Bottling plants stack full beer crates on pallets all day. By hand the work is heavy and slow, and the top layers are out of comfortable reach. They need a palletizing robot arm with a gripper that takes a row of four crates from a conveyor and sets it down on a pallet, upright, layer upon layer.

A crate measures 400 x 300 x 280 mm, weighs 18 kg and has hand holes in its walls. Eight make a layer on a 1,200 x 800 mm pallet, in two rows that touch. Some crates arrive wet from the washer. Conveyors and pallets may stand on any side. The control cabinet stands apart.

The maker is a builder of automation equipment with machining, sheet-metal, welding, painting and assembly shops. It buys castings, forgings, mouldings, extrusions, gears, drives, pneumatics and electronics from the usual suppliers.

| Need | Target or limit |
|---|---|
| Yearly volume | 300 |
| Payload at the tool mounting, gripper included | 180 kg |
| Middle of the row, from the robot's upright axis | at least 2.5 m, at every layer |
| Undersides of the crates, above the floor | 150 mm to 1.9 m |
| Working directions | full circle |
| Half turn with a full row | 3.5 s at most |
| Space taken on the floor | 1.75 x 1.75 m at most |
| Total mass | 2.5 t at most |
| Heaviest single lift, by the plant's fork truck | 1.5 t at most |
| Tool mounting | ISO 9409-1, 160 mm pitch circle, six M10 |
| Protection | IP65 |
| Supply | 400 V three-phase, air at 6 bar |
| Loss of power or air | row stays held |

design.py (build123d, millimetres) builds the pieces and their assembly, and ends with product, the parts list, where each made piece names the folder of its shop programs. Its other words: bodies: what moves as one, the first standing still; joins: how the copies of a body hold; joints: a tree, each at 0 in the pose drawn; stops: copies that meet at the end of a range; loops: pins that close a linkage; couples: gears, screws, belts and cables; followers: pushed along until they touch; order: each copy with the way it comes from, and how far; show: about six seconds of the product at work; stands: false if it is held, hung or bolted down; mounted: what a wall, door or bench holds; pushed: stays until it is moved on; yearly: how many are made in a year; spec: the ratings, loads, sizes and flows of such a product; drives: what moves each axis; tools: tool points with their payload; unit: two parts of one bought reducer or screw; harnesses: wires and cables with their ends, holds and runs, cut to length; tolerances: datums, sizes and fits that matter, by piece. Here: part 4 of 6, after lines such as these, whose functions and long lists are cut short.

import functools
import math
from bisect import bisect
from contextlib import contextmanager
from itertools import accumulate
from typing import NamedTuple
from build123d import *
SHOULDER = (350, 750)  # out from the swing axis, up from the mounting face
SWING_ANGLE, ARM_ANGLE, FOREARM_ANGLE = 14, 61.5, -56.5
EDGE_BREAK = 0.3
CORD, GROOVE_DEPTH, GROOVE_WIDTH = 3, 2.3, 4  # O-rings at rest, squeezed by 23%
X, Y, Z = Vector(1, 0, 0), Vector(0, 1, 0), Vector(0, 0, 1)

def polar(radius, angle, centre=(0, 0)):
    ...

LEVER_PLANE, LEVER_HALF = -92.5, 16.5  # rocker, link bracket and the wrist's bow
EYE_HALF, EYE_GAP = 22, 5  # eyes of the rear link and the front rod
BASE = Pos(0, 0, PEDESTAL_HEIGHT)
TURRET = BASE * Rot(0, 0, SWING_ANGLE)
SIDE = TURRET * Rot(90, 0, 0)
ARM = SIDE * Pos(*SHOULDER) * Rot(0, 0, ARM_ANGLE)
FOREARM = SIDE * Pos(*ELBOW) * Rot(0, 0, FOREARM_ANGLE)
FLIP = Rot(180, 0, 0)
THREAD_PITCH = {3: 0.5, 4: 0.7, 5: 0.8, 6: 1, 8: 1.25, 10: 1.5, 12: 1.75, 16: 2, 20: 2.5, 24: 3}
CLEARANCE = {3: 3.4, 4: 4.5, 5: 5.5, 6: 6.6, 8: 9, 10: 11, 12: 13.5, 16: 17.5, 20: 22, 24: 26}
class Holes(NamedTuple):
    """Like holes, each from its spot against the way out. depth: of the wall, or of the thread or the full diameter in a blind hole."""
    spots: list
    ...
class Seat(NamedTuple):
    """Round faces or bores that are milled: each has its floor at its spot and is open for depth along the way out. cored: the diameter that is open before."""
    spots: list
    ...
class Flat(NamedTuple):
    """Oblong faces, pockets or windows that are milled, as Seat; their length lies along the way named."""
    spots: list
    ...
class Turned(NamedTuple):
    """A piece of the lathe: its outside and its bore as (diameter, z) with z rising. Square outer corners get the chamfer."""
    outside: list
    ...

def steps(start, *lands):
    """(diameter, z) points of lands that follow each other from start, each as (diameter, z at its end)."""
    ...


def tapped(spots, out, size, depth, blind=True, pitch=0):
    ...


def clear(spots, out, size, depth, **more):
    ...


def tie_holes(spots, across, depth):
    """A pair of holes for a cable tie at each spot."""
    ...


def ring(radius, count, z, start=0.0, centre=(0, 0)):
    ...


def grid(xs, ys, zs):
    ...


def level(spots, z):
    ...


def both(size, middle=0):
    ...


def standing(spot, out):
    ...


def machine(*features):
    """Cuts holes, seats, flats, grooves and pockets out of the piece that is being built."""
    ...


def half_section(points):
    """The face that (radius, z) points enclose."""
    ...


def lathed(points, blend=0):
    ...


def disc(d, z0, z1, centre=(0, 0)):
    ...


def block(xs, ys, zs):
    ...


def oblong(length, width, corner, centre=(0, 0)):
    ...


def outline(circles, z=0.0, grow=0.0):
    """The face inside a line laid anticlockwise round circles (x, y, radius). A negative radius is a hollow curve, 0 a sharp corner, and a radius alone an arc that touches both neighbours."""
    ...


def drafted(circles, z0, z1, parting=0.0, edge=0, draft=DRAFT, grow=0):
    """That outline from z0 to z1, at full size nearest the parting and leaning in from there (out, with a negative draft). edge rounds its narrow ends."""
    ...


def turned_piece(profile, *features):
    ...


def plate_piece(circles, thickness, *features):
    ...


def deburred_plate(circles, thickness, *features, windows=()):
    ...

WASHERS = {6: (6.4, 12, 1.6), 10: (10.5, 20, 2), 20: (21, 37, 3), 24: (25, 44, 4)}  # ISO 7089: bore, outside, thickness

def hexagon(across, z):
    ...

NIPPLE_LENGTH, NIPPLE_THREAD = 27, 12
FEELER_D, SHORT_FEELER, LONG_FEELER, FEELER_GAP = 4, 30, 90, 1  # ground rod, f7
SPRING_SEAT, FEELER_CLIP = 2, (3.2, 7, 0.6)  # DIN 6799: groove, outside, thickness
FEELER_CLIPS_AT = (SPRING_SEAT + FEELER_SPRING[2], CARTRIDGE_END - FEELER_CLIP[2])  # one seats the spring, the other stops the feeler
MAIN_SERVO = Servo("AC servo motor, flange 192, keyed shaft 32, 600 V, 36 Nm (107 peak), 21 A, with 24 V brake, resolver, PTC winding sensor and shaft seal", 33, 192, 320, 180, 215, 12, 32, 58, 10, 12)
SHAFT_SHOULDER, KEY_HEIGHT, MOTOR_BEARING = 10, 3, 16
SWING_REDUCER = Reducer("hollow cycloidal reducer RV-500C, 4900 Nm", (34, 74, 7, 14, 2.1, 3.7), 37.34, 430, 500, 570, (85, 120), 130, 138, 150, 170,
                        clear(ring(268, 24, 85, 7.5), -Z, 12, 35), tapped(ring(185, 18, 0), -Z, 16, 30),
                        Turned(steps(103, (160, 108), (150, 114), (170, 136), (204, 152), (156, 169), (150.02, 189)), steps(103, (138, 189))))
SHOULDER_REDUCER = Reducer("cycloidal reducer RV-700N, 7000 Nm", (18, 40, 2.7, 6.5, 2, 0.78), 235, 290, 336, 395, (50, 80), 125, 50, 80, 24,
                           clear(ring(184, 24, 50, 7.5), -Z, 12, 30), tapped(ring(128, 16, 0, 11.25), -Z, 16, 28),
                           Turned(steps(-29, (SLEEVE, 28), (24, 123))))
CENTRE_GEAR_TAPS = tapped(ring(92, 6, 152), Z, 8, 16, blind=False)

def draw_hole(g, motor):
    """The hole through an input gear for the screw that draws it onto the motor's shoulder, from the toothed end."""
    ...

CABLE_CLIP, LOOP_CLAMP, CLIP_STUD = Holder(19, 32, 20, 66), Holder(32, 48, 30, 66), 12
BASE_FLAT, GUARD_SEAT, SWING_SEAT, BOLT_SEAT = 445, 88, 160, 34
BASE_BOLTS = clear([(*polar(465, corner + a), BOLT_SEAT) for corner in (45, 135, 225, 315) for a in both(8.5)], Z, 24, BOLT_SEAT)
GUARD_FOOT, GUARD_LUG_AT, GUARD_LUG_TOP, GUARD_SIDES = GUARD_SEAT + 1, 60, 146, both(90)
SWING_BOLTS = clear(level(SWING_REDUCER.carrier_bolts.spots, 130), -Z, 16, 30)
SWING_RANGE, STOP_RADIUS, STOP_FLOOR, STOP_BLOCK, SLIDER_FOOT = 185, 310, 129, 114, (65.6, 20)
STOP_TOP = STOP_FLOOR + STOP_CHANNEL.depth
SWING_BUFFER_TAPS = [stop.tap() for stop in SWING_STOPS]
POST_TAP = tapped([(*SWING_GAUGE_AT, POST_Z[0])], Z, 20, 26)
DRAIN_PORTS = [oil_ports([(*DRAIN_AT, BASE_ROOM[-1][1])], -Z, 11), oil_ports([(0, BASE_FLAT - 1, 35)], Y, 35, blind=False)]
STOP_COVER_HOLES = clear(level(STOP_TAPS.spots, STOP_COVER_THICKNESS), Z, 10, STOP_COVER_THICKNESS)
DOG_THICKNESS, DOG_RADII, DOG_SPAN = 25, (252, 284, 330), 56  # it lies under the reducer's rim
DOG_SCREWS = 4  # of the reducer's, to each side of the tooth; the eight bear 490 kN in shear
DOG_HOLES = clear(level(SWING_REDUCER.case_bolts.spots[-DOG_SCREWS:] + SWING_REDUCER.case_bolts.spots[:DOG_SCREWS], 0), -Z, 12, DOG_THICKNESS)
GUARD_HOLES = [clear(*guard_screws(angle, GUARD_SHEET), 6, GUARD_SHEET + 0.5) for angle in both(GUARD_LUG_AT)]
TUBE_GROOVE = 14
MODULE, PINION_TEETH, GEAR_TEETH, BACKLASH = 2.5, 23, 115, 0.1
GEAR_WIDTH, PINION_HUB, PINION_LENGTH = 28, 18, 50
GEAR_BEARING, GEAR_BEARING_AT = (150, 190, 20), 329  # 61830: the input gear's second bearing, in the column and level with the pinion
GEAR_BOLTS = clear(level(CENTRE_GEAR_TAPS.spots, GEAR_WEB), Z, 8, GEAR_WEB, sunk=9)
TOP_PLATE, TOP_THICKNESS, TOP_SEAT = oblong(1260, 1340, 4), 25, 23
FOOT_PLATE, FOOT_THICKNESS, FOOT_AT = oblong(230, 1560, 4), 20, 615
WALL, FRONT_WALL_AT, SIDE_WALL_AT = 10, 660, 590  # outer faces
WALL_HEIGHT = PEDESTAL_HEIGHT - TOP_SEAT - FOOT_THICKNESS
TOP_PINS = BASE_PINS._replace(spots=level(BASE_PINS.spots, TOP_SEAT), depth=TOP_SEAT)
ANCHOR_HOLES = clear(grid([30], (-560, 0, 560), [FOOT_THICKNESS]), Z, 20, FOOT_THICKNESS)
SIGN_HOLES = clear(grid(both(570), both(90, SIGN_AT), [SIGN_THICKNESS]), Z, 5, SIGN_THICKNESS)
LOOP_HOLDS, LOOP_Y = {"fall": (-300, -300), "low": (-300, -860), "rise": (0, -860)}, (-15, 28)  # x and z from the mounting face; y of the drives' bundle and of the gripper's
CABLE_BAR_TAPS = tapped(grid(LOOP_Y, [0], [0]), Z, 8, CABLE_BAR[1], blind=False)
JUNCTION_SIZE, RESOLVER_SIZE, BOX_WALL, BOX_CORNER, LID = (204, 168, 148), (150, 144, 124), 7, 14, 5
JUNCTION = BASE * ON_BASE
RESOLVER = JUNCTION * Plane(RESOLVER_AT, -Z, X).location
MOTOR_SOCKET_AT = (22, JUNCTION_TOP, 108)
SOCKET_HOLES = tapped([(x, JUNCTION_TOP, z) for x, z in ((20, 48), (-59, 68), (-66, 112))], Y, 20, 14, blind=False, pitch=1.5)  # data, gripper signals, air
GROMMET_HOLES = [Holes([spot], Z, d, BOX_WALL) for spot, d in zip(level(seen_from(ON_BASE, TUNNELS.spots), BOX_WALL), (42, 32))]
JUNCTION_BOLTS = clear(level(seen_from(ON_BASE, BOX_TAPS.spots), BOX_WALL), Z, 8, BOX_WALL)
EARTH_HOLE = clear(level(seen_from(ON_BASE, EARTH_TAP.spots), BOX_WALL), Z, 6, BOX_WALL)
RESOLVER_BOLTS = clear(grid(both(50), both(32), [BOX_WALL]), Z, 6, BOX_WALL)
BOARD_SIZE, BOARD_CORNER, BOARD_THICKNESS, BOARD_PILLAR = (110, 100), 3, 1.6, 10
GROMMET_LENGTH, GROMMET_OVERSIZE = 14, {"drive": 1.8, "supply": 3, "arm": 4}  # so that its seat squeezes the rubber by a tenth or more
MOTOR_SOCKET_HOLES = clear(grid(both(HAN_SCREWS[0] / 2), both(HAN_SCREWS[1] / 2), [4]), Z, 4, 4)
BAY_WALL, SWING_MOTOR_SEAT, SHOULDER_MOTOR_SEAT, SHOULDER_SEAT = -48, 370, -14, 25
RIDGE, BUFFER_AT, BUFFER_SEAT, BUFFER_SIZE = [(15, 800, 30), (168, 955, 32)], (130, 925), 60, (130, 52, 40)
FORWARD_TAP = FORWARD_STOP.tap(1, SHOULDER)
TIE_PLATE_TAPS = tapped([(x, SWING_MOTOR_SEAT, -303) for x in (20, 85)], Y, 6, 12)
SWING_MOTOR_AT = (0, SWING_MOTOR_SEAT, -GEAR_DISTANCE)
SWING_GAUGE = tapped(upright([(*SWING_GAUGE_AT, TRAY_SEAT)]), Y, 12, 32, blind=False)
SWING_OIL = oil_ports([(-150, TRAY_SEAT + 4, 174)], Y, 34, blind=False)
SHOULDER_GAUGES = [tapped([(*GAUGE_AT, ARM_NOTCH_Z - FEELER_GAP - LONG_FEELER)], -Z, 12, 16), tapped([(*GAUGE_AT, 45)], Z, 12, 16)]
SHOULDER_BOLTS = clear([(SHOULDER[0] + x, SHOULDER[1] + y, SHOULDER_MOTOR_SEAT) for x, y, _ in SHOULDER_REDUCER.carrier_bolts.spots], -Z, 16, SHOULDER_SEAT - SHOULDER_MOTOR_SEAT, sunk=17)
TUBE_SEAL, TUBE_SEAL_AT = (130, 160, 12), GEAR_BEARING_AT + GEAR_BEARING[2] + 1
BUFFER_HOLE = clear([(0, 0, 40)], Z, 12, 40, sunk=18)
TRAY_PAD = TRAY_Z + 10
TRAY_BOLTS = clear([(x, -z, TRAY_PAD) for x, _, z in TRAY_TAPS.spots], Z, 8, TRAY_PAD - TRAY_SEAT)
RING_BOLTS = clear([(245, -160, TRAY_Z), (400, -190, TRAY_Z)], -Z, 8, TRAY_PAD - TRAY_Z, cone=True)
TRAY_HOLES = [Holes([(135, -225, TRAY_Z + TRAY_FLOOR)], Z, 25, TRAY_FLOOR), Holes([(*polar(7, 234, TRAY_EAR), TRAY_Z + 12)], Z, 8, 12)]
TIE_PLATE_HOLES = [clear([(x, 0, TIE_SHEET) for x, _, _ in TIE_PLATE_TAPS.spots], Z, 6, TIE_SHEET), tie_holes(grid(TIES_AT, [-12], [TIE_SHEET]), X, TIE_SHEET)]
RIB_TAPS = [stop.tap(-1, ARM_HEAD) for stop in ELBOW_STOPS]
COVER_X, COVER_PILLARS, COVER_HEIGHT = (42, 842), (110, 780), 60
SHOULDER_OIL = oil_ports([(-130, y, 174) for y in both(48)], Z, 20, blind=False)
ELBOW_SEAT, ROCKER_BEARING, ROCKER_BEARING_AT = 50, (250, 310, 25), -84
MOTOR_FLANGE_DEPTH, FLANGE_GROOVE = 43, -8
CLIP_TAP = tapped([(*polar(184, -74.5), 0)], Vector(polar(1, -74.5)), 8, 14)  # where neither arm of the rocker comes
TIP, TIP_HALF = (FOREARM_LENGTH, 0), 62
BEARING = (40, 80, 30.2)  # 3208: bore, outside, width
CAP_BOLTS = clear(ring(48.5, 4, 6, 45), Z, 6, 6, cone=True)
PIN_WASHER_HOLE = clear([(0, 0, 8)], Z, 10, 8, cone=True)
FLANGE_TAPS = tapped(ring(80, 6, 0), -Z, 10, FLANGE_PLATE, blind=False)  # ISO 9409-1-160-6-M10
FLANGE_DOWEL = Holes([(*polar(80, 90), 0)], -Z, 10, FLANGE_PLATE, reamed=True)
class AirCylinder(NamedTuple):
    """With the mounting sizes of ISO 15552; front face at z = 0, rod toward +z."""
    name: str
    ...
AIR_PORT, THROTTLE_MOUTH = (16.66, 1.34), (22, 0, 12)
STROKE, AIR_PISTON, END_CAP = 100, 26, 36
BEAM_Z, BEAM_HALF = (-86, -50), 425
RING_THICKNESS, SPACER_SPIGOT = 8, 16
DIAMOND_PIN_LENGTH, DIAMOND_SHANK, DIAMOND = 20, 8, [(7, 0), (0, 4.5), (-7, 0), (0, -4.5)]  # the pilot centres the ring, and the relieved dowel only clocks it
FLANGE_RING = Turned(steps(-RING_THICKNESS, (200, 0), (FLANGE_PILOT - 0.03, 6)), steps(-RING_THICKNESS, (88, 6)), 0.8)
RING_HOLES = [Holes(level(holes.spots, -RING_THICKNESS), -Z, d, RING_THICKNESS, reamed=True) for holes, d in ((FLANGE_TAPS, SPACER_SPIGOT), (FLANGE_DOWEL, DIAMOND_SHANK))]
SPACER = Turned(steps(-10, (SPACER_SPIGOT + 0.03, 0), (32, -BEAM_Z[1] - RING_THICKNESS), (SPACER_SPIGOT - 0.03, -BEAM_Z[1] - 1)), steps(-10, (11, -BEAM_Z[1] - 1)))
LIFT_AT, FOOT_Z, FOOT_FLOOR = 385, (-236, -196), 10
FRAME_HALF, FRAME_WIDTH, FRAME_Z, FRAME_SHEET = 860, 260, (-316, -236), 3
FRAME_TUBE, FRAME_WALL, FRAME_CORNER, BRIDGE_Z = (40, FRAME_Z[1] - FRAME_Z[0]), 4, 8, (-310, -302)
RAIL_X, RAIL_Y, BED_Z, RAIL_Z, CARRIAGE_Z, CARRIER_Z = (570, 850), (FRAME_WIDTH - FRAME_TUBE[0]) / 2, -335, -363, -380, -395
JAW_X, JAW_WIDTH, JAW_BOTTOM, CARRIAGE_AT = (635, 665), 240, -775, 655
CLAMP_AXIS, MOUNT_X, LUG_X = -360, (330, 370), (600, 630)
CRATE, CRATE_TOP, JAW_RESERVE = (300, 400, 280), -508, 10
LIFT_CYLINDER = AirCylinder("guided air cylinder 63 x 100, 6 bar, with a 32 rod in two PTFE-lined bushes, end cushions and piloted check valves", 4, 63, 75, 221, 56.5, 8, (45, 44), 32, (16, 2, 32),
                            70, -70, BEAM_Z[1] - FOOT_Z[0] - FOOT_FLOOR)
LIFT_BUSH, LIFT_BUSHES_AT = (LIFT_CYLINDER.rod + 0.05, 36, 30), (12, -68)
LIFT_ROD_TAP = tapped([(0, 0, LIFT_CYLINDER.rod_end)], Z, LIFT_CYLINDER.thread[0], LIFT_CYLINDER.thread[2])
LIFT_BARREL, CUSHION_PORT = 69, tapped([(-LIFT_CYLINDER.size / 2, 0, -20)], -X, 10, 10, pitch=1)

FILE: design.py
# Each jaw presses with 2.7 kN. The pads' friction holds the row of 72 kg about four times over, and that between dry crates (0.2) the two middle ones three times.
# Wet crates (0.1) are held 1.5 times, and are moved at 0.25 g at most. The row is lifted only while the pressure switch reports 5.5 bar in the clamping line.
CLAMP_CYLINDER = AirCylinder("air cylinder ISO 15552, 80 x 100, 6 bar, with extended rod, piloted check valves and sensor slots", 4.4, 80, 95, 228, 72, 10, (45, 26), 25, (20, 1.5, 26),
                             END_CAP, JAW_RESERVE - END_CAP - STROKE, LUG_X[0] - MOUNT_X[0])
JAW_SWITCHES, SWITCH_SIZE = {"Reed switch": (192, 13), "Open switch": (277, 22)}, (30, 6, 6)  # in the right cylinder's slots; they report the jaws shut and open
SWITCH_FLOOR = CLAMP_CYLINDER.size / 2 - 6.5


def make_clamp_cylinder():
    c = CLAMP_CYLINDER
    with BuildPart() as cylinder:
        extrude(outline(oblong(c.size - 8, c.size - 8, 16)), c.length, dir=-Z)
        for z in (0, END_CAP - c.length):
            extrude(outline(oblong(c.size, c.size, 7), z), END_CAP, dir=-Z)
        add(disc(c.nose[0] - 0.1, 0, c.nose[1]))
        add([disc(12, -c.length - 7, -c.length, spot[:2]) for spot in c.taps.spots])
        add(c.rooms(0.1), mode=Mode.SUBTRACT)
        add([block((SWITCH_FLOOR, c.size), both(SWITCH_SIZE[1] / 2, -z), (END_CAP - c.length, -END_CAP)) for _, z in JAW_SWITCHES.values()], mode=Mode.SUBTRACT)
        machine(c.taps, c.ports)
    return cylinder.part


def make_lift_cylinder():
    """A round barrel between square caps, on four tie rods with nuts."""
    c = LIFT_CYLINDER
    with BuildPart() as cylinder:
        add([disc(LIFT_BARREL, -c.length, 0), disc(c.nose[0] - 0.04, -c.length - 4, c.nose[1])])
        for z in (0, END_CAP - c.length):
            extrude(outline(oblong(c.size, c.size, 7), z), END_CAP, dir=-Z)
        for x, y, _ in c.taps.spots:
            add(disc(c.screw, -c.length - 10, 0, (x, y)))
            extrude(Pos(x, y) * hexagon(13, -c.length), 7, dir=-Z)
        add([*c.rooms(0.6), *(disc(LIFT_BUSH[1], z, z + LIFT_BUSH[2]) for z in LIFT_BUSHES_AT)], mode=Mode.SUBTRACT)
        machine(c.taps, c.ports, CUSHION_PORT)
    return cylinder.part


def make_cushion_screw():
    with BuildPart() as screw:
        add([disc(CUSHION_PORT.d, -8, 0), disc(17, 0, 18)])
        add(standing((0, 0, 10), X) * disc(13, 0, 24))
        extrude(hexagon(13, 18), 4, dir=Z)
    return screw.part


def make_throttle():
    """A banjo with a push-in outlet toward +x. Its needle and check valve are left off"""
    outlet = standing(THROTTLE_MOUTH, -X)
    with BuildPart() as throttle:
        extrude(hexagon(22, 0), 4, dir=Z)
        add([disc(AIR_PORT[0], -8, 0), disc(21, 4, 19), disc(12, 19, 28), outlet * disc(12, 0, THROTTLE_MOUTH[0])])
        add([disc(8, -8, THROTTLE_MOUTH[2] + 3), outlet * disc(4, 0, THROTTLE_MOUTH[0]), block(both(6), both(0.6), (26, 28))], mode=Mode.SUBTRACT)
    return throttle.part


def make_clamp_piston():
    c = CLAMP_CYLINDER
    return turned_piece(Turned(steps(c.piston_at - AIR_PISTON, (c.bore - 0.1, c.piston_at), (c.rod, c.rod_end), (c.thread[0], c.rod_end + c.thread[2]))))


def make_lift_piston():
    c = LIFT_CYLINDER
    return turned_piece(Turned(steps(c.piston_at - AIR_PISTON, (c.bore - 0.4, c.piston_at), (c.rod, c.rod_end))), LIFT_ROD_TAP)


def make_flange_ring():
    return turned_piece(FLANGE_RING, *RING_HOLES)


def make_diamond_pin():
    """Its shank is pressed into the ring until the head seats; the head is relieved to two lands, which face along x."""
    with BuildPart() as pin:
        add(turned_piece(Turned(steps(0, (DIAMOND_SHANK + 0.04, RING_THICKNESS), (FLANGE_DOWEL.d - 0.02, DIAMOND_PIN_LENGTH)), chamfer=0.4)))
        with BuildSketch(Plane.XY.offset(RING_THICKNESS)):
            Circle(FLANGE_DOWEL.d)
            Polygon(*DIAMOND, align=None, mode=Mode.SUBTRACT)
        extrude(amount=DIAMOND_PIN_LENGTH, mode=Mode.SUBTRACT)
    return pin.part


def make_flange_spacer():
    return turned_piece(SPACER)


# The beam is a slotted extrusion: half its outline and its chambers, as (y, z) about its middle.
BEAM_EDGE = [(140, -18), (140, -4), (136, -4), (136, -9), (129, -9), (129, 9), (136, 9), (136, 4), (140, 4), (140, 18)]
BEAM_OUTLINE = BEAM_EDGE + [(-y, -z) for y, z in BEAM_EDGE]
BEAM_CHAMBERS = [[(side * y0, -14.5 * side), (side * y1, -14.5 * side), (side * y1, 14.5 * side), (side * y0, 14.5 * side)]
                 for side in (-1, 1) for y0, y1 in ((14, 21), (35.5, 58), (80.5, 101), (104, 125.5))]
BEAM_BOLTS = clear(level(FLANGE_TAPS.spots, BEAM_Z[0]), -Z, 10, 36)
SPACER_SEATS = Holes(level(FLANGE_TAPS.spots, BEAM_Z[1]), Z, SPACER_SPIGOT, 11, blind=True, reamed=True)
DRAIN_ACCESS = Holes([(0, 0, BEAM_Z[0])], -Z, 22, 36)
LIFT_BOLTS = clear([(x + u, v, BEAM_Z[0]) for x in both(LIFT_AT) for u, v, _ in LIFT_CYLINDER.taps.spots], -Z, 8, 36)
GUIDE_TAP = tapped([(-305, 0, BEAM_Z[0])], -Z, 24, 36, blind=False)
LIFT_BORES = Seat(grid(both(LIFT_AT), [0], [BEAM_Z[1] + 0.5]), -Z, LIFT_CYLINDER.nose[0], 36.5)
HOSE_GUIDE = Turned(steps(-20, (24, -6), (20, 0), (54, 10)) + [(36, 10), (26, 62)], steps(-20, (16, 62)))


def make_gripper_beam():
    with BuildPart() as beam:
        with BuildSketch(Plane((0, 0, sum(BEAM_Z) / 2), Y, X)):
            Polygon(*BEAM_OUTLINE, align=None)
            for chamber in BEAM_CHAMBERS:
                Polygon(*chamber, align=None, mode=Mode.SUBTRACT)
        extrude(amount=BEAM_HALF, both=True)
        chamfer(beam.faces().filter_by(Plane.YZ).edges(), EDGE_BREAK)
        machine(LIFT_BORES, BEAM_BOLTS, SPACER_SEATS, DRAIN_ACCESS, LIFT_BOLTS, GUIDE_TAP)
    return beam.part


def make_hose_guide():
    return turned_piece(HOSE_GUIDE)


FOOT_HEIGHT = FOOT_Z[1] - FOOT_Z[0]
# The rod is pressed 30 deep into its foot and drawn onto the floor by a screw, so that no thread is bent
ROD_FOOT = Turned(steps(0, (100, FOOT_FLOOR)) + [(60, FOOT_FLOOR), (40, FOOT_HEIGHT)], steps(0, (CLEARANCE[LIFT_ROD_TAP.d], FOOT_FLOOR), (LIFT_CYLINDER.rod - 0.02, FOOT_HEIGHT)))
ROD_FOOT_SCREW = clear([(0, 0, 0)], -Z, LIFT_ROD_TAP.d, FOOT_FLOOR)
ROD_FOOT_HOLES = clear(ring(39, 4, 10, 45), Z, 8, 10)


def make_rod_foot():
    return turned_piece(ROD_FOOT, ROD_FOOT_HOLES)


# The frame is a welded steel ladder. At each pick the jaws bend its two tubes with 1.2 kNm: 37 MPa at the bridges' welds and 30 at the rail beds', under their fatigue limits.
FRAME_INSIDE, TUBE_HALF, BRIDGE_THICKNESS = FRAME_WIDTH - 2 * FRAME_TUBE[0], FRAME_HALF - FRAME_SHEET, BRIDGE_Z[1] - BRIDGE_Z[0]
POSTS, POST_SECTION, CENTRING_Z = grid(both(285), both(78), [0]), (45, 20), (-440, -420)
POST_BOLTS = clear(level(POSTS, BRIDGE_Z[1]), Z, 10, BRIDGE_THICKNESS)
MOUNT_BOLTS = clear(grid(both(sum(MOUNT_X) / 2), both(53), [BRIDGE_Z[1]]), Z, 10, BRIDGE_THICKNESS)
# A bridge carries a cylinder mount and two posts
BRIDGE_EDGE = [(322, 52, -12), (262, 64, 0), (262, FRAME_INSIDE / 2, 0), (385, FRAME_INSIDE / 2, 0)]
BRIDGE = [(x + r, side * y, r) for side in (-1, 1) for x, y, r in BRIDGE_EDGE[::-side]]
BRIDGE_HOLES = clear(level(POST_BOLTS.spots[2:] + MOUNT_BOLTS.spots[2:], BRIDGE_THICKNESS), Z, 10, BRIDGE_THICKNESS)
HOSE_BAR, HOSE_BARS_AT, HOSE_BAR_TOP = oblong(24, FRAME_INSIDE, 0), (-105, 170), -305  # the hoses are tied to them
WINDOW_TIES, LIFT_TIE, MEMBER_TIE = grid(HOSE_BARS_AT[:1], both(50), [HOSE_BAR_TOP]), (HOSE_BARS_AT[1], -70, HOSE_BAR_TOP), 70
HOSE_BAR_TIES = Holes(grid([0], (-80, -60, -40, 40, 60, 80), [FRAME_SHEET]), Z, 8, FRAME_SHEET)
END_WALL = oblong(FRAME_WIDTH, FRAME_TUBE[1], FRAME_CORNER, (0, sum(FRAME_Z) / 2))
CROSS_MEMBER, CROSS_THICKNESS = oblong(100, FRAME_INSIDE, 0), 10
CROSS_TAPS = tapped(level(ROD_FOOT_HOLES.spots, CROSS_THICKNESS), Z, 8, CROSS_THICKNESS, blind=False)
CROSS_TIES = tie_holes(grid([0], both(MEMBER_TIE), [CROSS_THICKNESS]), Y, CROSS_THICKNESS)
CROSS_ACCESS = [Holes([(x - LIFT_AT, y, CROSS_THICKNESS) for x, y, _ in MOUNT_BOLTS.spots if x > 0], Z, 18, CROSS_THICKNESS), Holes([(0, 0, CROSS_THICKNESS)], Z, 25, CROSS_THICKNESS)]
TERMINAL_AT, VALVE_AT = (-785, -45), (-560, 0)
TERMINAL_HOLES, VALVE_HOLES = clear(grid(both(55), both(62), [5]), Z, 5, 5), clear(grid(both(35), both(72), [10]), Z, 5, 10)
DECK = oblong(350, FRAME_INSIDE + 52, 4, (175 - TUBE_HALF, 0))
DECK_WINDOWS = [oblong(110, 84, 12, TERMINAL_AT), oblong(66, 116, 12, VALVE_AT)]
DECK_TAPS = tapped([(at[0] + x, at[1] + y, FRAME_SHEET) for at, holes in ((TERMINAL_AT, TERMINAL_HOLES), (VALVE_AT, VALVE_HOLES)) for x, y, _ in holes.spots], Z, 5, FRAME_SHEET, blind=False)
# The tube is drilled for the tips of the deck's screws that stand over it. The other tube lies with these holes down, where its rail bed closes them
TUBE_RELIEFS = Holes([(x, y + RAIL_Y, FRAME_TUBE[1] / 2) for x, y, _ in DECK_TAPS.spots if y < -FRAME_INSIDE / 2], Z, 8, FRAME_WALL)


def make_gripper_frame():
    with BuildPart() as tube:
        with BuildSketch(Plane.YZ):
            RectangleRounded(*FRAME_TUBE, FRAME_CORNER)
            offset(amount=-FRAME_WALL, mode=Mode.SUBTRACT)
        extrude(amount=TUBE_HALF, both=True)
        machine(TUBE_RELIEFS)
    return tube.part


def make_frame_end():
    return plate_piece(END_WALL, FRAME_SHEET)


def make_frame_bridge():
    return plate_piece(BRIDGE, BRIDGE_THICKNESS, BRIDGE_HOLES)


def make_hose_bar():
    return plate_piece(HOSE_BAR, FRAME_SHEET, HOSE_BAR_TIES)


def make_cross_member():
    return plate_piece(CROSS_MEMBER, CROSS_THICKNESS, CROSS_TAPS, CROSS_TIES, *CROSS_ACCESS)


def make_valve_deck():
    return deburred_plate(DECK, FRAME_SHEET, DECK_TAPS, windows=DECK_WINDOWS)


# Each roller carriage takes 490 Nm in pitch, and bears 1,710 at rest.
RAIL_HOLES = clear([(RAIL_X[0] + 20 + 40 * k, 0, RAIL_Z) for k in range(7)], -Z, 8, BED_Z - RAIL_Z, sunk=12)  # size 30 profile rail
BED_TAPS = tapped(level(RAIL_HOLES.spots, BED_Z), -Z, 8, 11)
BED_SECTION = (30, 20)
CARRIAGE_TAPS = tapped(grid(both(30, CARRIAGE_AT), both(20), [CARRIAGE_Z]), -Z, 8, 12)


def make_rail_bed():
    with BuildPart() as bed:
        add(block(RAIL_X, both(BED_SECTION[0] / 2), (BED_Z, FRAME_Z[0])))
        machine(BED_TAPS)
    return bed.part


def rail_section(play):
    half = [(14 + play, BED_Z), (14 + play, BED_Z - 8 - play), (10 + play, BED_Z - 13), (14 + play, BED_Z - 18 + play), (14 + play, RAIL_Z - play)]
    return Face(Wire.make_polygon([(RAIL_X[0], side * y, z) for side in (1, -1) for y, z in half[::side]]))


def make_rail():
    with BuildPart() as rail:
        extrude(rail_section(0), RAIL_X[1] - RAIL_X[0], dir=X)
        machine(RAIL_HOLES)
    return rail.part


def make_carriage():
    with BuildPart() as carriage:
        add(block(both(46.5, CARRIAGE_AT), both(30), (CARRIAGE_Z, BED_Z - 5)))
        add(block(both(66, CARRIAGE_AT), both(29), (CARRIAGE_Z + 1, BED_Z - 5)))
        extrude(rail_section(0.05), RAIL_X[1] - RAIL_X[0], dir=X, mode=Mode.SUBTRACT)
        machine(CARRIAGE_TAPS)
    return carriage.part


CARRIER_THICKNESS, JAW_MIDDLE = CARRIAGE_Z - CARRIER_Z, sum(JAW_X) / 2
CARRIER = oblong(124, 2 * RAIL_Y + 60, 3, (CARRIAGE_AT, 0))
CARRIER_BOLTS = clear([(x, y + rail, 0) for rail in both(RAIL_Y) for x, y, _ in CARRIAGE_TAPS.spots], -Z, 8, CARRIER_THICKNESS)
JAW_BOLTS = clear(grid([JAW_MIDDLE], (-105, -78, 78, 105), [CARRIER_THICKNESS]), Z, 10, CARRIER_THICKNESS, cone=True)
LUG_BOLTS = clear(grid([sum(LUG_X) / 2], both(24), [0]), -Z, 10, CARRIER_THICKNESS)
CARRIER_TIE_TAP = tapped([(608, -RAIL_Y, 0)], -Z, 10, CARRIER_THICKNESS, blind=False)
JAW_TAPS = tapped(level(JAW_BOLTS.spots, CARRIER_Z), Z, 10, 24)
PAD, PAD_PLATE, PAD_RUBBER, PAD_AT = oblong(340, 110, 6), 20, 15, -720
PAD_BOLTS = clear(grid([JAW_X[1]], both(95), both(30, PAD_AT)), X, 8, 30, cone=True)
PAD_TAPS = tapped([(y, z - PAD_AT, PAD_PLATE) for _, y, z in PAD_BOLTS.spots], Z, 8, PAD_PLATE, blind=False)
PAD_POCKET = Flat([(0, 0, 7)], Z, 166, 84, PAD_PLATE - 7)
JAW_WINDOW = Flat([(JAW_X[0] - 0.5, 0, -600)], X, 310, 150, 30.5, 20, along=Z)
GUSSET, GUSSET_THICKNESS = [(0, 0, 0), (0, -70, 0), (5, -70, 0), (34, -6, 0), (34, 0, 0)], 10
MOUNT_TAPS = tapped(level(MOUNT_BOLTS.spots[2:], BRIDGE_Z[0]), Z, 10, 24)
MOUNT_HOLES = clear([(MOUNT_X[1], y, CLAMP_AXIS + z) for y, z, _ in CLAMP_CYLINDER.taps.spots], X, CLAMP_CYLINDER.screw, 40, sunk=11)
MOUNT_BORE = Seat([(MOUNT_X[0] - 0.5, 0, CLAMP_AXIS)], X, CLAMP_CYLINDER.nose[0], 40.5)
LUG_TAPS = [tapped([(LUG_X[0], 0, CLAMP_AXIS)], -X, CLAMP_CYLINDER.thread[0], 30, blind=False, pitch=CLAMP_CYLINDER.thread[1]), tapped(level(LUG_BOLTS.spots, CARRIAGE_Z), -Z, 10, 24)]


def make_jaw_carrier():
    return plate_piece(CARRIER, CARRIER_THICKNESS, CARRIER_BOLTS, JAW_BOLTS, LUG_BOLTS, CARRIER_TIE_TAP)


def make_jaw():
    with BuildPart() as jaw:
        add(block(JAW_X, both(JAW_WIDTH / 2), (JAW_BOTTOM, CARRIER_Z)))
        machine(JAW_WINDOW, PAD_BOLTS, JAW_TAPS)
    return jaw.part


def make_jaw_gusset():
    return plate_piece(GUSSET, GUSSET_THICKNESS)


def make_pad_plate():
    return deburred_plate(PAD, PAD_PLATE, PAD_POCKET, PAD_TAPS)


def make_jaw_pad():
    return plate_piece(PAD, PAD_RUBBER)


def make_cylinder_mount():
    with BuildPart() as mount:
        add(block(MOUNT_X, both(65), (2 * CLAMP_AXIS - BRIDGE_Z[0], BRIDGE_Z[0])))
        machine(MOUNT_BORE, MOUNT_HOLES, MOUNT_TAPS)
    return mount.part


def make_jaw_lug():
    with BuildPart() as lug:
        add(block(LUG_X, both(38), (CARRIAGE_Z, CARRIAGE_Z + 50)))
        machine(*LUG_TAPS)
    return lug.part


# Forks on the centring frame straddle the walls where two crates meet.
CENTRING_SIZE, CENTRING_WINDOWS = (1180, 190), [oblong(length, 150, 12, (side * x, 0)) for side in (-1, 1) for x, length in ((142, 240), (439, 262))]
CENTRING_RIM = oblong(*CENTRING_SIZE, 5)
CENTRING_BOLTS = clear(POSTS, -Z, 10, 20)
FORK, FORK_THICKNESS = [(-32, 10, 0), (-36, -28, 0), (-22, -48, 0), (-30, -86, 0), (-22, -86, 0), (0, -62, 0), (22, -86, 0), (30, -86, 0), (22, -48, 0), (36, -28, 0), (32, 10, 0)], 6
FORK_HOLES = clear(grid(both(22), [0], [FORK_THICKNESS]), Z, 6, FORK_THICKNESS)
FORKS_AT = (-CRATE[0], 0, CRATE[0])
FORK_TAPS = [tapped([(at + x, side * CENTRING_SIZE[1] / 2, 10) for at in FORKS_AT for x, _, _ in FORK_HOLES.spots], Y * side, 6, 12) for side in (1, -1)]
POST_TAPS = [tapped([(0, 0, BRIDGE_Z[0])], Z, 10, 24), tapped([(0, 0, CENTRING_Z[1])], -Z, 10, 24)]
# A lever on the centring frame and two ties make the jaws move alike, and hold the row in the middle against the swing's 1 kN. The ties' length sets that middle
JAW_LEVER_ARM, JAW_LEVER_ANGLE, JAW_LEVER_THICKNESS = 115, -110, 10
LEVER_BUSH = (16, 18, 12, 24, 1)  # bore, outside, length, and its flange's diameter and thickness
JAW_LEVER = [(JAW_LEVER_ARM, 0, 11), (0, 0, 19), (-JAW_LEVER_ARM, 0, 11), (0, 0, 19)]
JAW_LEVER_HOLES = [Holes([(0, 0, 0)], -Z, LEVER_BUSH[1], JAW_LEVER_THICKNESS, reamed=True), tapped(grid(both(JAW_LEVER_ARM), [0], [JAW_LEVER_THICKNESS]), Z, 10, JAW_LEVER_THICKNESS, blind=False)]
LEVER_PIN_SEAT = Holes([(0, 0, CENTRING_Z[1] - CENTRING_Z[0])], Z, 14, CENTRING_Z[1] - CENTRING_Z[0], reamed=True)
LEVER_PIN = Turned(steps(-LEVER_PIN_SEAT.depth, (LEVER_PIN_SEAT.d + 0.04, 0), (LEVER_BUSH[0] - 0.04, LEVER_BUSH[2] + 0.2), (24, LEVER_BUSH[2] + 3)))
TIE_BALL, TIE_END_LENGTH, TIE_END_OUT, JAW_TIE_FLATS = (19, 14), 48, 30, 17  # ISO 12240-4, series K, M10: the ball's diameter and width
TIE_BALL_HOLE = Holes([(0, 0, TIE_BALL[1] / 2)], Z, 10.02, TIE_BALL[1], screw=10)
JAW_TIE_LINE = Vector(CARRIER_TIE_TAP.spots[0]) - Vector(polar(JAW_LEVER_ARM, JAW_LEVER_ANGLE))
JAW_TIE_HALF = round(JAW_TIE_LINE.length / 2 - TIE_END_OUT)
JAW_TIE_TAPS = [tapped([(0, 0, side * JAW_TIE_HALF)], Z * side, 10, 25) for side in (1, -1)]


def make_centring_frame():
    return deburred_plate(CENTRING_RIM, CENTRING_Z[1] - CENTRING_Z[0], CENTRING_BOLTS, LEVER_PIN_SEAT, *FORK_TAPS, windows=CENTRING_WINDOWS)


def make_centring_fork():
    return plate_piece(FORK, FORK_THICKNESS, FORK_HOLES)


def make_centring_post():
    with BuildPart() as post:
        add(block(both(POST_SECTION[0] / 2), both(POST_SECTION[1] / 2), (CENTRING_Z[1], BRIDGE_Z[0])))
        machine(*POST_TAPS)
    return post.part


def make_jaw_lever():
    return plate_piece(JAW_LEVER, JAW_LEVER_THICKNESS, *JAW_LEVER_HOLES)

def make_lever_pin():
    return turned_piece(LEVER_PIN)


def make_lever_bush():
    bore, outside, length, flange, thickness = LEVER_BUSH
    return turned_piece(Turned(steps(0, (flange, thickness), (outside, length)), steps(0, (bore, length)), 0))


def make_jaw_tie():
    with BuildPart() as tie:
        extrude(hexagon(JAW_TIE_FLATS, 0), JAW_TIE_HALF, both=True)
        machine(*JAW_TIE_TAPS)
    return tie.part


def make_tie_end():
    with BuildPart() as end:
        Cylinder(14, 10.5)
        add(standing((0, 0, 0), X) * disc(10, 0, TIE_END_LENGTH))
        Sphere(TIE_BALL[0] / 2 + 0.02, mode=Mode.SUBTRACT)
    return end.part


def make_tie_ball():
    with BuildPart() as ball:
        Sphere(TIE_BALL[0] / 2)
        Cylinder(*TIE_BALL, mode=Mode.INTERSECT)
        machine(TIE_BALL_HOLE)
    return ball.part


TERMINAL_SOCKETS = {name: (83, y, z) for name, y, z in (("trunk", -32, 70), ("jaw valve", 5, 70), ("lift valve", 35, 70), ("right jaw", -34, 30), ("lift", 34, 22), ("pressure", 34, 46))}  # M12, facing +x
VALVE_OUTLETS = [(50, y, z) for z in (16, 38) for y in (-45, -20, 20, 45)]  # facing +x: clamp cylinders below, lift cylinders above
VALVE_INLET, VALVE_SOCKETS = (5, 40, 76), {"jaw valve": (-25, -40, 78), "lift valve": (-25, -10, 78)}  # facing +x; facing up
PRESSURE_PORT, PRESSURE_LEAD = tapped([(20, 14, 48)], Z, 10, 10, pitch=1), (-10, 0, 16)  # the gauge port of the clamping line, and where its switch's lead leaves


def make_terminal_box():
    with BuildPart() as box:
        extrude(outline(oblong(130, 138, 5)), TERMINAL_HOLES.depth, dir=Z)
        extrude(outline(oblong(150, 110, 8)), 84, dir=Z)
        add(drafted(oblong(152, 112, 9), 84, 104, edge=5))
        add([standing(spot, -X) * disc(16, 0, 10) for spot in TERMINAL_SOCKETS.values()])
        machine(TERMINAL_HOLES)
    return box.part


def make_valve_block():
    with BuildPart() as valves:
        extrude(outline(oblong(90, 160, 4)), VALVE_HOLES.depth, dir=Z)
        extrude(outline(oblong(90, 124, 3)), 48, dir=Z)
        for x, y, z in VALVE_SOCKETS.values():
            add([block(both(42), both(13, y), (48, 70)), disc(15, 70, z, (x, y))])
        add([disc(36, 48, 92, (-25, VALVE_INLET[1])), standing(VALVE_INLET, -X) * disc(16, 0, 20)])
        add([standing(spot, -X) * disc(14, 0, 8) for spot in VALVE_OUTLETS])
        machine(VALVE_HOLES, PRESSURE_PORT)
    return valves.part


def make_pressure_switch():
    with BuildPart() as switch:
        extrude(hexagon(17, 0), 6, dir=Z)
        revolve(half_section(Turned(steps(-8, (PRESSURE_PORT.d, 6), (20, 40))).points()), Axis.Z)
    return switch.part


def make_reed_switch():
    with BuildPart() as switch:
        Box(*SWITCH_SIZE, align=(Align.CENTER, Align.CENTER, Align.MIN))
    return switch.part


def make_lift_switch():
    """A reed switch that lies on the barrel, with its clip round a tie rod."""
    rod = LIFT_CYLINDER.bolt_pitch / 2
    with BuildPart() as switch:
        add(block(both(3), (-LIFT_BARREL / 2 - 6, -LIFT_BARREL / 2), both(15)))
        add([block((0, rod), (-LIFT_BARREL / 2 - 4, -LIFT_BARREL / 2), both(6)), disc(15, -6, 6, (rod, -rod - 2))])
        add([disc(LIFT_CYLINDER.screw, -6, 6, (rod, -rod)), block(both(LIFT_CYLINDER.screw / 2, rod), (-rod, 0), both(6)), disc(LIFT_BARREL + 0.02, -15, 15)], mode=Mode.SUBTRACT)
    return switch.part


BOTTLE = [(0, 5), (32, 5), (32, 150), (15, 215), (13, 255), (15, 256), (15, 263), (0, 263)]


def make_crate():
    width, length, height = CRATE
    with BuildPart() as crate:
        extrude(outline(oblong(width, length, 18)), height, dir=Z)
        extrude(outline(oblong(width - 20, length - 20, 10), 6), height, dir=Z, mode=Mode.SUBTRACT)
        extrude(Plane.XZ * outline(oblong(190, 66, 20, (0, 200))), length, both=True, mode=Mode.SUBTRACT)
        extrude(Plane.YZ * outline(oblong(270, 66, 20, (0, 200))), width, both=True, mode=Mode.SUBTRACT)
        for side in (1, -1):
            extrude(Plane.XZ.offset(side * length / 2) * outline(oblong(244, 130, 8, (0, 84))), 4, both=True, mode=Mode.SUBTRACT)
        with GridLocations(69, 75, 4, 5):
            add(lathed(BOTTLE))
    return crate.part


# ---------------------------------------------------------------- where each copy stands, on which body, and when it is put there
# Faces that bound an oil room or a box get flange sealant, and every thread gets threadlocker, which also seals those that open into oil. Neither is drawn or listed as a join
# Shaft seals are drawn at the size of their seats, and grommets without their lips; both are listed as pressed
PLACES, BODIES, ORDER, JOINS, SCREWS, DOWELS, O_RINGS = {}, {"base": []}, [[]], [], {}, {}, {}
SCREW_WORDS = {"ISO4762": "Cap screw", "ISO7380": "Button screw", "ISO10642": "Countersunk screw", "ISO4017": "Hexagon bolt"}


def point(frame, *spot):
    return tuple(round(v, 4) for v in (frame * Pos(*(spot or (0, 0, 0)))).position)


def way(frame, direction):
    return tuple(round(v, 7) for v in ((frame * Pos(Vector(direction))).position - frame.position).normalized())


def copies(piece, body, *places):
    before = len(PLACES.setdefault(piece, []))
    PLACES[piece] += places
    names = [f"{piece}-{before + k + 1}" for k in range(len(places))]
    BODIES.setdefault(body, []).extend(names)
    return names


def put(names, frame=None, direction=Z, travel=120):
    ORDER[-1].append({"put": names, **({"from": way(frame, direction), "travel": travel} if frame else {})})
    return names


def detour(frame, *moves):
    """The last step comes by several moves, given from its place outward."""
    ORDER[-1][-1] = {"put": ORDER[-1][-1]["put"], "path": [[round(Vector(move).length * v, 3) for v in way(frame, move)] for move in moves]}


def fit(piece, body, place, direction=Z, travel=120, join=None):
    """One copy that comes from a direction of its own frame (None: it is laid down first). join: the kind, then the copies that it is joined to."""
    name, = put(copies(piece, body, place), direction and place, direction, travel)
    JOINS.extend([name, other, join[0]] for other in (join or ())[1:])
    return name


def bolt(body, frame, holes, length, standard="ISO4762", washer=0, travel=0):
    standard = "ISO10642" if holes.cone else standard
    piece = f"{SCREW_WORDS[standard]} M{holes.screw}x{length}"
    SCREWS[piece] = standard, holes.screw, length
    places = [frame * standing(spot, holes.out) * Pos(0, 0, washer - holes.sunk) for spot in holes.spots]
    return put(copies(piece, body, *places), frame, holes.out, travel or length + holes.sunk + 5)


def dowel(body, frame, holes, length, into, sunk=0):
    """Pins that are pressed into those holes of a copy, until their ends lie so deep."""
    piece = f"Dowel {holes.d}x{length}"
    DOWELS[piece] = holes.d, length
    for spot in holes.spots:
        fit(piece, body, frame * standing(spot, holes.out) * Pos(0, 0, -sunk - length), Z, length + max(sunk, 0) + 10, ("press", into))


@contextmanager
def built_aside(name, frame=None, direction=Z, travel=300):
    ORDER.append([])
    yield
    group = ORDER.pop()
    ORDER[-1].append({"group": name, "steps": group})
    put(["@" + name], frame, direction, travel)


def fit_o_ring(piece, body, place, bore, direction, travel):
    """An O-ring that is rolled into its groove, to seal in that bore."""
    O_RINGS[piece] = bore - 2 * CORD + 1, CORD
    fit(piece, body, place, direction, travel)


def fit_reducer(name, g, place, case_place, case, carrier, *input_gear):
    put([*copies(f"{name} reducer case", case, case_place), *copies(f"{name} reducer carrier", carrier, place),
         *copies(f"{name} main bearing", case, *(place * Pos(0, 0, z) for z in g.bearings[0])), *copies(f"{name} output seal", case, place * Pos(0, 0, 11)),
         *copies(f"{name} front disc", carrier, place), *copies(f"{name} rear disc", carrier, place),
         *copies(f"{name} crankshaft", carrier, *(place * Pos(spot) for spot in ring(g.crank_radius, 3, 0))), *input_gear])
    fit_o_ring(f"{name} case seal", case, place * Pos(0, 0, g.groove), g.case, Z, 60)


def motor_parts(name, m, place, body, rotor):
    return [*copies(f"{name} motor housing", body, place), *copies(f"{name} motor stator", body, place), *copies(f"{name} motor brake", body, place),
            *copies(f"{name} motor resolver", body, place * Pos(0, 0, 6 - m.length)),
            *copies(f"{name} motor bearing", body, *(place * Pos(0, 0, z - MOTOR_BEARING) for z in (-4, -0.7 * m.length))), *copies(f"{name} motor rotor", rotor, place)]


def fit_motor(name, m, place, body, axis, g, screw_length):
    """The motor takes the reducer's input gear on its key, so that both come out together."""
    rotor, gear = f"{axis.lower()} rotor", PLACES[f"{axis} reducer carrier"][0]
    with built_aside(f"{axis.lower()} motor", place, -Z, 400):
        put(motor_parts(name, m, place, body, rotor))
        put(copies(f"{axis} input gear", rotor, gear), place, Z, 60)
        bolt(rotor, gear, draw_hole(g, m), screw_length)
    bolt(body, place, m.bolts, 3 * m.screw + (1 if m.screw < 10 else -1))


def fit_bearing(place, seat, outer_body, inner_body, name="Pivot", tight=0):
    """A bearing that is pressed down onto the shoulder at place. tight: 0 if its outer ring has the press fit, 1 if its inner."""
    rings = put(copies(f"{name} bearing outer ring", outer_body, place) + copies(f"{name} bearing inner ring", inner_body, place), place, Z, 60)
    JOINS.append([rings[tight], seat, "press"])


def fit_pivot(eye, link, lever):
    """Pin, washer and cap of a link's eye, whose bearing and spacer are there already."""
    foot = eye * Pos(0, 0, -EYE_HALF - EYE_GAP)
    back = foot * Pos(0, 0, -2 * LEVER_HALF) * FLIP
    fit("Link pin", lever, foot)
    fit("Pin washer", lever, back, Z, 20)
    bolt(lever, back, PIN_WASHER_HOLE, 30)
    fit("Bearing cap", link, eye * Pos(0, 0, EYE_HALF), Z, 30)
    bolt(link, eye * Pos(0, 0, EYE_HALF), CAP_BOLTS, 16)


def fit_holder(piece, body, place):
    return fit(piece, body, place, Z, 20)


def fit_buffers(piece, body, frame, *taps):
    for tap in taps:
        fit(piece, body, frame * standing(tap.spots[0], tap.out), Z, 30)


def fit_gauge(name, body, frame, tap, guide=None):
    """A cartridge with its feeler, spring and two clips. A long feeler runs in a second cartridge too."""
    place = frame * standing(tap.spots[0], tap.out)
    if guide:
        fit("Gauge cartridge", body, frame * standing(guide.spots[0], guide.out), Z, 30)
    with built_aside(f"{name} gauge", place, Z, LONG_FEELER + 10 if guide else SHORT_FEELER + 10):
        fit("Gauge cartridge", body, place, None)
        fit("Feeler spring", body, place * Pos(0, 0, SPRING_SEAT), Z, 20)
        with built_aside(f"{name} feeler", place, Z, 120):
            fit("Long feeler" if guide else "Short feeler", body, place, None)
            fit("Feeler clip", body, place * Pos(0, 0, FEELER_CLIPS_AT[0]), -X, 20)
        fit("Feeler clip", body, place * Pos(0, 0, FEELER_CLIPS_AT[1]), -X, 20)


def fit_throttles(piece, body, cylinder, place, *outlets):
    return [(fit(piece, body, seat, Z, 15), seat) for seat in (place * Plane(spot, outlet, X).location for spot, outlet in zip(cylinder.ports.spots, outlets))]


def threads(*patterns):
    return [{"male": False, "d": h.d, "pitch": h.pitch, "from": tuple(spot), "to": tuple(Vector(spot) - h.out * h.depth)} for h in patterns for spot in h.spots]


def male_thread(d, z0, z1, pitch=0):
    return [{"male": True, "d": d, "pitch": pitch or THREAD_PITCH[d], "from": (0, 0, z0), "to": (0, 0, z1)}]


# Pedestal: MAG fillet welds
feet = put(copies("Pedestal foot", "base", *(Rot(0, 0, a) * Pos(FOOT_AT, 0, 0) for a in (0, 180))))
WALLS = Pos(0, 0, FOOT_THICKNESS + WALL_HEIGHT / 2)
SIDE_WALL_PLACE = WALLS * Plane((SIDE_WALL_AT - WALL, 0, 0), Y, X).location
HATCH_PLACE = Rot(0, 0, 180) * SIDE_WALL_PLACE
walls = [fit(piece, "base", place, Y, 60, ("weld", foot)) for piece, place, foot in zip(("Pedestal side", "Hatch wall"), (SIDE_WALL_PLACE, HATCH_PLACE), feet)]
walls += [fit("Pedestal front", "base", Rot(0, 0, a) * WALLS * Plane.XZ.offset(FRONT_WALL_AT - WALL).location, Z, 200, ("weld", *feet, *walls)) for a in (0, 180)]
CABLE_BARS = [BASE * Plane((x + LOOP_CLAMP.height, 0, z), Y, -X).location for x, z in LOOP_HOLDS.values()]
for place in CABLE_BARS:
    fit("Cable bar", "base", place, -Y, 60, ("weld", *walls[2:]))
fit("Pedestal top", "base", BASE * Pos(0, 0, -TOP_SEAT), Z, 60, ("weld", *walls))
dowel("base", BASE * Pos(0, 0, -TOP_SEAT), TOP_PINS, 50, "Pedestal top-1", TOP_SEAT - 50)
LOOP_CLAMPS = {piece: [(fit_holder(piece, "base", bar * Pos(spot) * Rot(0, 0, 90)), bar * Pos(spot)) for bar in CABLE_BARS] for piece, spot in zip(("Loop clamp", "Cable clip"), CABLE_BAR_TAPS.spots)}
fit("Sign plate", "base", SIDE_WALL_PLACE * Pos(0, 0, WALL))
bolt("base", SIDE_WALL_PLACE * Pos(0, 0, WALL), SIGN_HOLES, 10, "ISO7380")
ANCHORS = [place * Pos(spot) for place in PLACES["Pedestal foot"] for spot in ANCHOR_HOLES.spots]
anchors = put(copies("Floor anchor", "base", *ANCHORS), BASE)  # set 170 deep in the floor, and drawn only above it
put(copies("Washer M20", "base", *ANCHORS), BASE)
put(copies("Nut M20", "base", *(place * Pos(0, 0, WASHERS[20][2]) for place in ANCHORS)), BASE)

# Swing axis
SWING_PLACE, SWING_MOTOR = BASE * Pos(0, 0, SWING_SEAT), SIDE * Plane(SWING_MOTOR_AT, X, -Y).location * Rot(0, 0, 180)
CENTRE_GEAR = TURRET * Pos(0, 0, SWING_SEAT + CENTRE_GEAR_TAPS.spots[0][2]) * Rot(0, 0, 90 + 180 / GEAR_TEETH)
PINION = SWING_MOTOR * Rot(0, 0, -90) * Pos(0, 0, SHAFT_SHOULDER)
SWING_CASE = SWING_PLACE * Rot(0, 0, SWING_ANGLE)
DOG_PLACE = SWING_CASE * Rot(0, 0, 180) * Pos(0, 0, SWING_REDUCER.rim_z[0] - DOG_THICKNESS)
DRAIN_ELBOW, DRAIN_OUTLET = BASE * Plane(DRAIN_PORTS[0].spots[0], Y, -Z).location, BASE * standing(DRAIN_PORTS[1].spots[0], Y) * Pos(0, 0, 0.5)
DRAIN_FITTING = DRAIN_OUTLET * Pos(0, 0, 0.5 - DRAIN_PORTS[1].depth) * FLIP
with built_aside("swing axis", BASE):
    fit("Base", "base", BASE, None)
    fit("Drain elbow", "base", DRAIN_ELBOW, Z, 20)
    fit("Oil nipple", "base", DRAIN_OUTLET, Z, 30)
    fit("Oil plug", "base", DRAIN_OUTLET * Pos(0, 0, NIPPLE_LENGTH), Z, 20)
    fit("Drain fitting", "base", DRAIN_FITTING, Z, 20)
    fit("Stop slider", "stop slider", BASE * Pos(0, 0, STOP_FLOOR))
    fit("Stop cover", "base", BASE * Pos(0, 0, STOP_TOP))
    bolt("base", BASE * Pos(0, 0, STOP_TOP), STOP_COVER_HOLES, 30)
    fit_buffers("Stop buffer", "base", BASE, *SWING_BUFFER_TAPS)
    fit("Notch post", "base", BASE * Pos(POST_TAP.spots[0]), Z, 40)
    fit("Cable tube", "base", SWING_PLACE * Pos(0, 0, -6))
    fit_o_ring("Tube foot seal", "base", SWING_PLACE * Pos(0, 0, TUBE_GROOVE - 6), SWING_REDUCER.bore, Z, 220)
    with built_aside("column", BASE, Z, 400):
        fit("Column", "column", SIDE, None)
        fit("Tube seal", "column", TURRET * Pos(0, 0, TUBE_SEAL_AT), -Z, 120, ("press", "Column-1"))
        with built_aside("swing reducer", BASE, -Z, 200):
            fit_reducer("Swing", SWING_REDUCER, SWING_PLACE, SWING_CASE, "column", "base",
                        *copies("Swing input gear", "centre gear", CENTRE_GEAR * Pos(0, 0, -CENTRE_GEAR_TAPS.spots[0][2])))
            fit("Centre gear", "centre gear", CENTRE_GEAR)
            bolt("centre gear", CENTRE_GEAR, GEAR_BOLTS, 20)
            fit_bearing(TURRET * Pos(0, 0, GEAR_BEARING_AT), "Swing input gear-1", "column", "centre gear", "Gear", 1)
        bolt("column", SWING_CASE * Rot(0, 0, 180), SWING_REDUCER.case_bolts._replace(spots=SWING_REDUCER.case_bolts.spots[DOG_SCREWS:-DOG_SCREWS]), 55)
        fit("Stop dog", "column", DOG_PLACE, -Z)
        bolt("column", DOG_PLACE, DOG_HOLES, 80)
    bolt("base", BASE, SWING_BOLTS, 55)
for spot in BASE_BOLTS.spots:
    fit("Washer M24", "base", BASE * Pos(spot), Z, 100)
    bolt("base", BASE, BASE_BOLTS._replace(spots=[spot]), 65, "ISO4017", WASHERS[24][2], 100)
for place in (BASE * Rot(0, 0, side) for side in GUARD_SIDES):
    fit("Swing guard", "base", place, X, 120)
    for holes in GUARD_HOLES:
        bolt("base", place, holes, 12, "ISO7380")
with built_aside("swing motor", BASE, Z, 700):
    put(motor_parts("Main", MAIN_SERVO, SWING_MOTOR, "column", "swing rotor"))
    PLACES["Main motor rotor"] = [PINION * Pos(0, 0, -SHAFT_SHOULDER)]
    fit("Swing pinion", "swing rotor", PINION)
    fit("Pinion washer", "swing rotor", PINION * Pos(0, 0, PINION_LENGTH))
    bolt("swing rotor", PINION, clear([(0, 0, PINION_LENGTH + 4)], Z, MAIN_SERVO.draw_screw, 4), 20)
bolt("column", SWING_MOTOR, MAIN_SERVO.bolts, 35)
fit("Oil plug", "column", SIDE * standing(SWING_OIL.spots[0], Y), Z, 20)
TIE_PLACE = SIDE * Plane((0, *TIE_PLATE_TAPS.spots[0][1:]), X, Y).location * Pos(0, 0, COVER_HEIGHT)
put(copies("Long pillar", "column", *(SIDE * standing(spot, Y) for spot in TIE_PLATE_TAPS.spots)), SIDE, Y, 20)
fit("Tie plate", "column", TIE_PLACE, Z, 30)
bolt("column", TIE_PLACE, TIE_PLATE_HOLES[0], 16)
RINGS = [TURRET * Pos(x, y, TRAY_PAD) * Rot(0, 0, angle) for (x, y, _), angle in zip(RING_BOLTS.spots, (-125, -105))]
with built_aside("hose tray", TURRET, Z, 60):
    fit("Hose tray", "column", TURRET, None)
    fit("Tray cap", "column", TURRET * Pos(TRAY_HOLES[0].spots[0]), Z, 20, ("press", "Hose tray-1"))
    for place in RINGS:
        fit_holder("Hose ring", "column", place)
    bolt("column", TURRET, RING_BOLTS, 20)
bolt("column", TURRET, TRAY_BOLTS, 40, "ISO7380")
fit_gauge("swing", "column", SIDE, SWING_GAUGE)
fit_gauge("shoulder", "column", SIDE, *SHOULDER_GAUGES)

# Junction and resolver boxes
MOTOR_SOCKET = JUNCTION * Plane(MOTOR_SOCKET_AT, -X, Y).location
BOARD = RESOLVER * Pos(0, 0, RESOLVER_SIZE[2] - BOARD_PILLAR) * Rot(0, 180, 0)
fit("Junction box", "base", JUNCTION)
bolt("base", JUNCTION, JUNCTION_BOLTS, 20)
EARTH_STUD = JUNCTION * Pos(EARTH_HOLE.spots[0])
fit("Earth stud", "base", EARTH_STUD, Z, 30)
for piece, hole in zip(("Drive grommet", "Supply grommet"), GROMMET_HOLES):
    fit(piece, "base", JUNCTION * Pos(*hole.spots[0][:2], BOX_WALL - GROMMET_LENGTH), Z, 30, ("press", "Junction box-1"))
fit("Motor socket", "base", MOTOR_SOCKET)
bolt("base", MOTOR_SOCKET, MOTOR_SOCKET_HOLES, 12)
SOCKETS = [JUNCTION * standing(spot, Y) for spot in SOCKET_HOLES.spots]
for piece, place in zip(("Data socket", "Signal socket", "Air coupling"), SOCKETS):
    fit(piece, "base", place, Z, 30)
fit("Resolver box", "base", RESOLVER)
bolt("base", RESOLVER, RESOLVER_BOLTS, 16)

# Shoulder
SHOULDER_PLACE, SHOULDER_MOTOR = SIDE * Pos(*SHOULDER, SHOULDER_SEAT), SIDE * Pos(*SHOULDER, SHOULDER_MOTOR_SEAT) * Rot(0, 0, 90)
BUFFER = SIDE * Pos(*BUFFER_AT, BUFFER_SEAT) * Rot(0, 0, 45)
fit("Shoulder buffer", "column", BUFFER)
bolt("column", BUFFER, BUFFER_HOLE, 40)
fit_buffers("Stop buffer", "column", SIDE, FORWARD_TAP)
fit("Input seal", "column", SHOULDER_PLACE * Pos(0, 0, -12), Z, 40, ("press", "Column-1"))
with built_aside("lower arm", SIDE, Z, 700):
    fit("Lower arm", "lower arm", ARM, None)
    put(copies("Oil plug", "lower arm", *(ARM * Pos(spot) for spot in SHOULDER_OIL.spots)), ARM, Z, 20)
    fit_buffers("Elbow buffer", "lower arm", ARM, *RIB_TAPS)
    with built_aside("shoulder reducer", SIDE, -Z, 150):
        fit_reducer("Shoulder", SHOULDER_REDUCER, SHOULDER_PLACE, ARM * Pos(0, 0, SHOULDER_SEAT), "lower arm", "column")
    bolt("lower arm", ARM * Pos(0, 0, SHOULDER_SEAT), SHOULDER_REDUCER.case_bolts, 50)
bolt("column", SIDE, SHOULDER_BOLTS, 45)
fit_motor("Main", MAIN_SERVO, SHOULDER_MOTOR, "column", "Shoulder", SHOULDER_REDUCER, 130)

# Elbow, forearm and rocker
ROCKER_SEAT = FOREARM * Pos(0, 0, ROCKER_BEARING_AT) * FLIP
ELBOW_MOTOR = ROCKER_SEAT * Pos(0, 0, MOTOR_FLANGE_DEPTH) * FLIP * Rot(0, 0, 180)
ELBOW_CLIP = FOREARM * Plane(CLIP_TAP.spots[0], -Z, CLIP_TAP.out).location
TIP_SEATS = [FOREARM * Pos(*TIP) * turn * Pos(0, 0, TIP_HALF - BEARING[2]) for turn in (Location(), FLIP)]
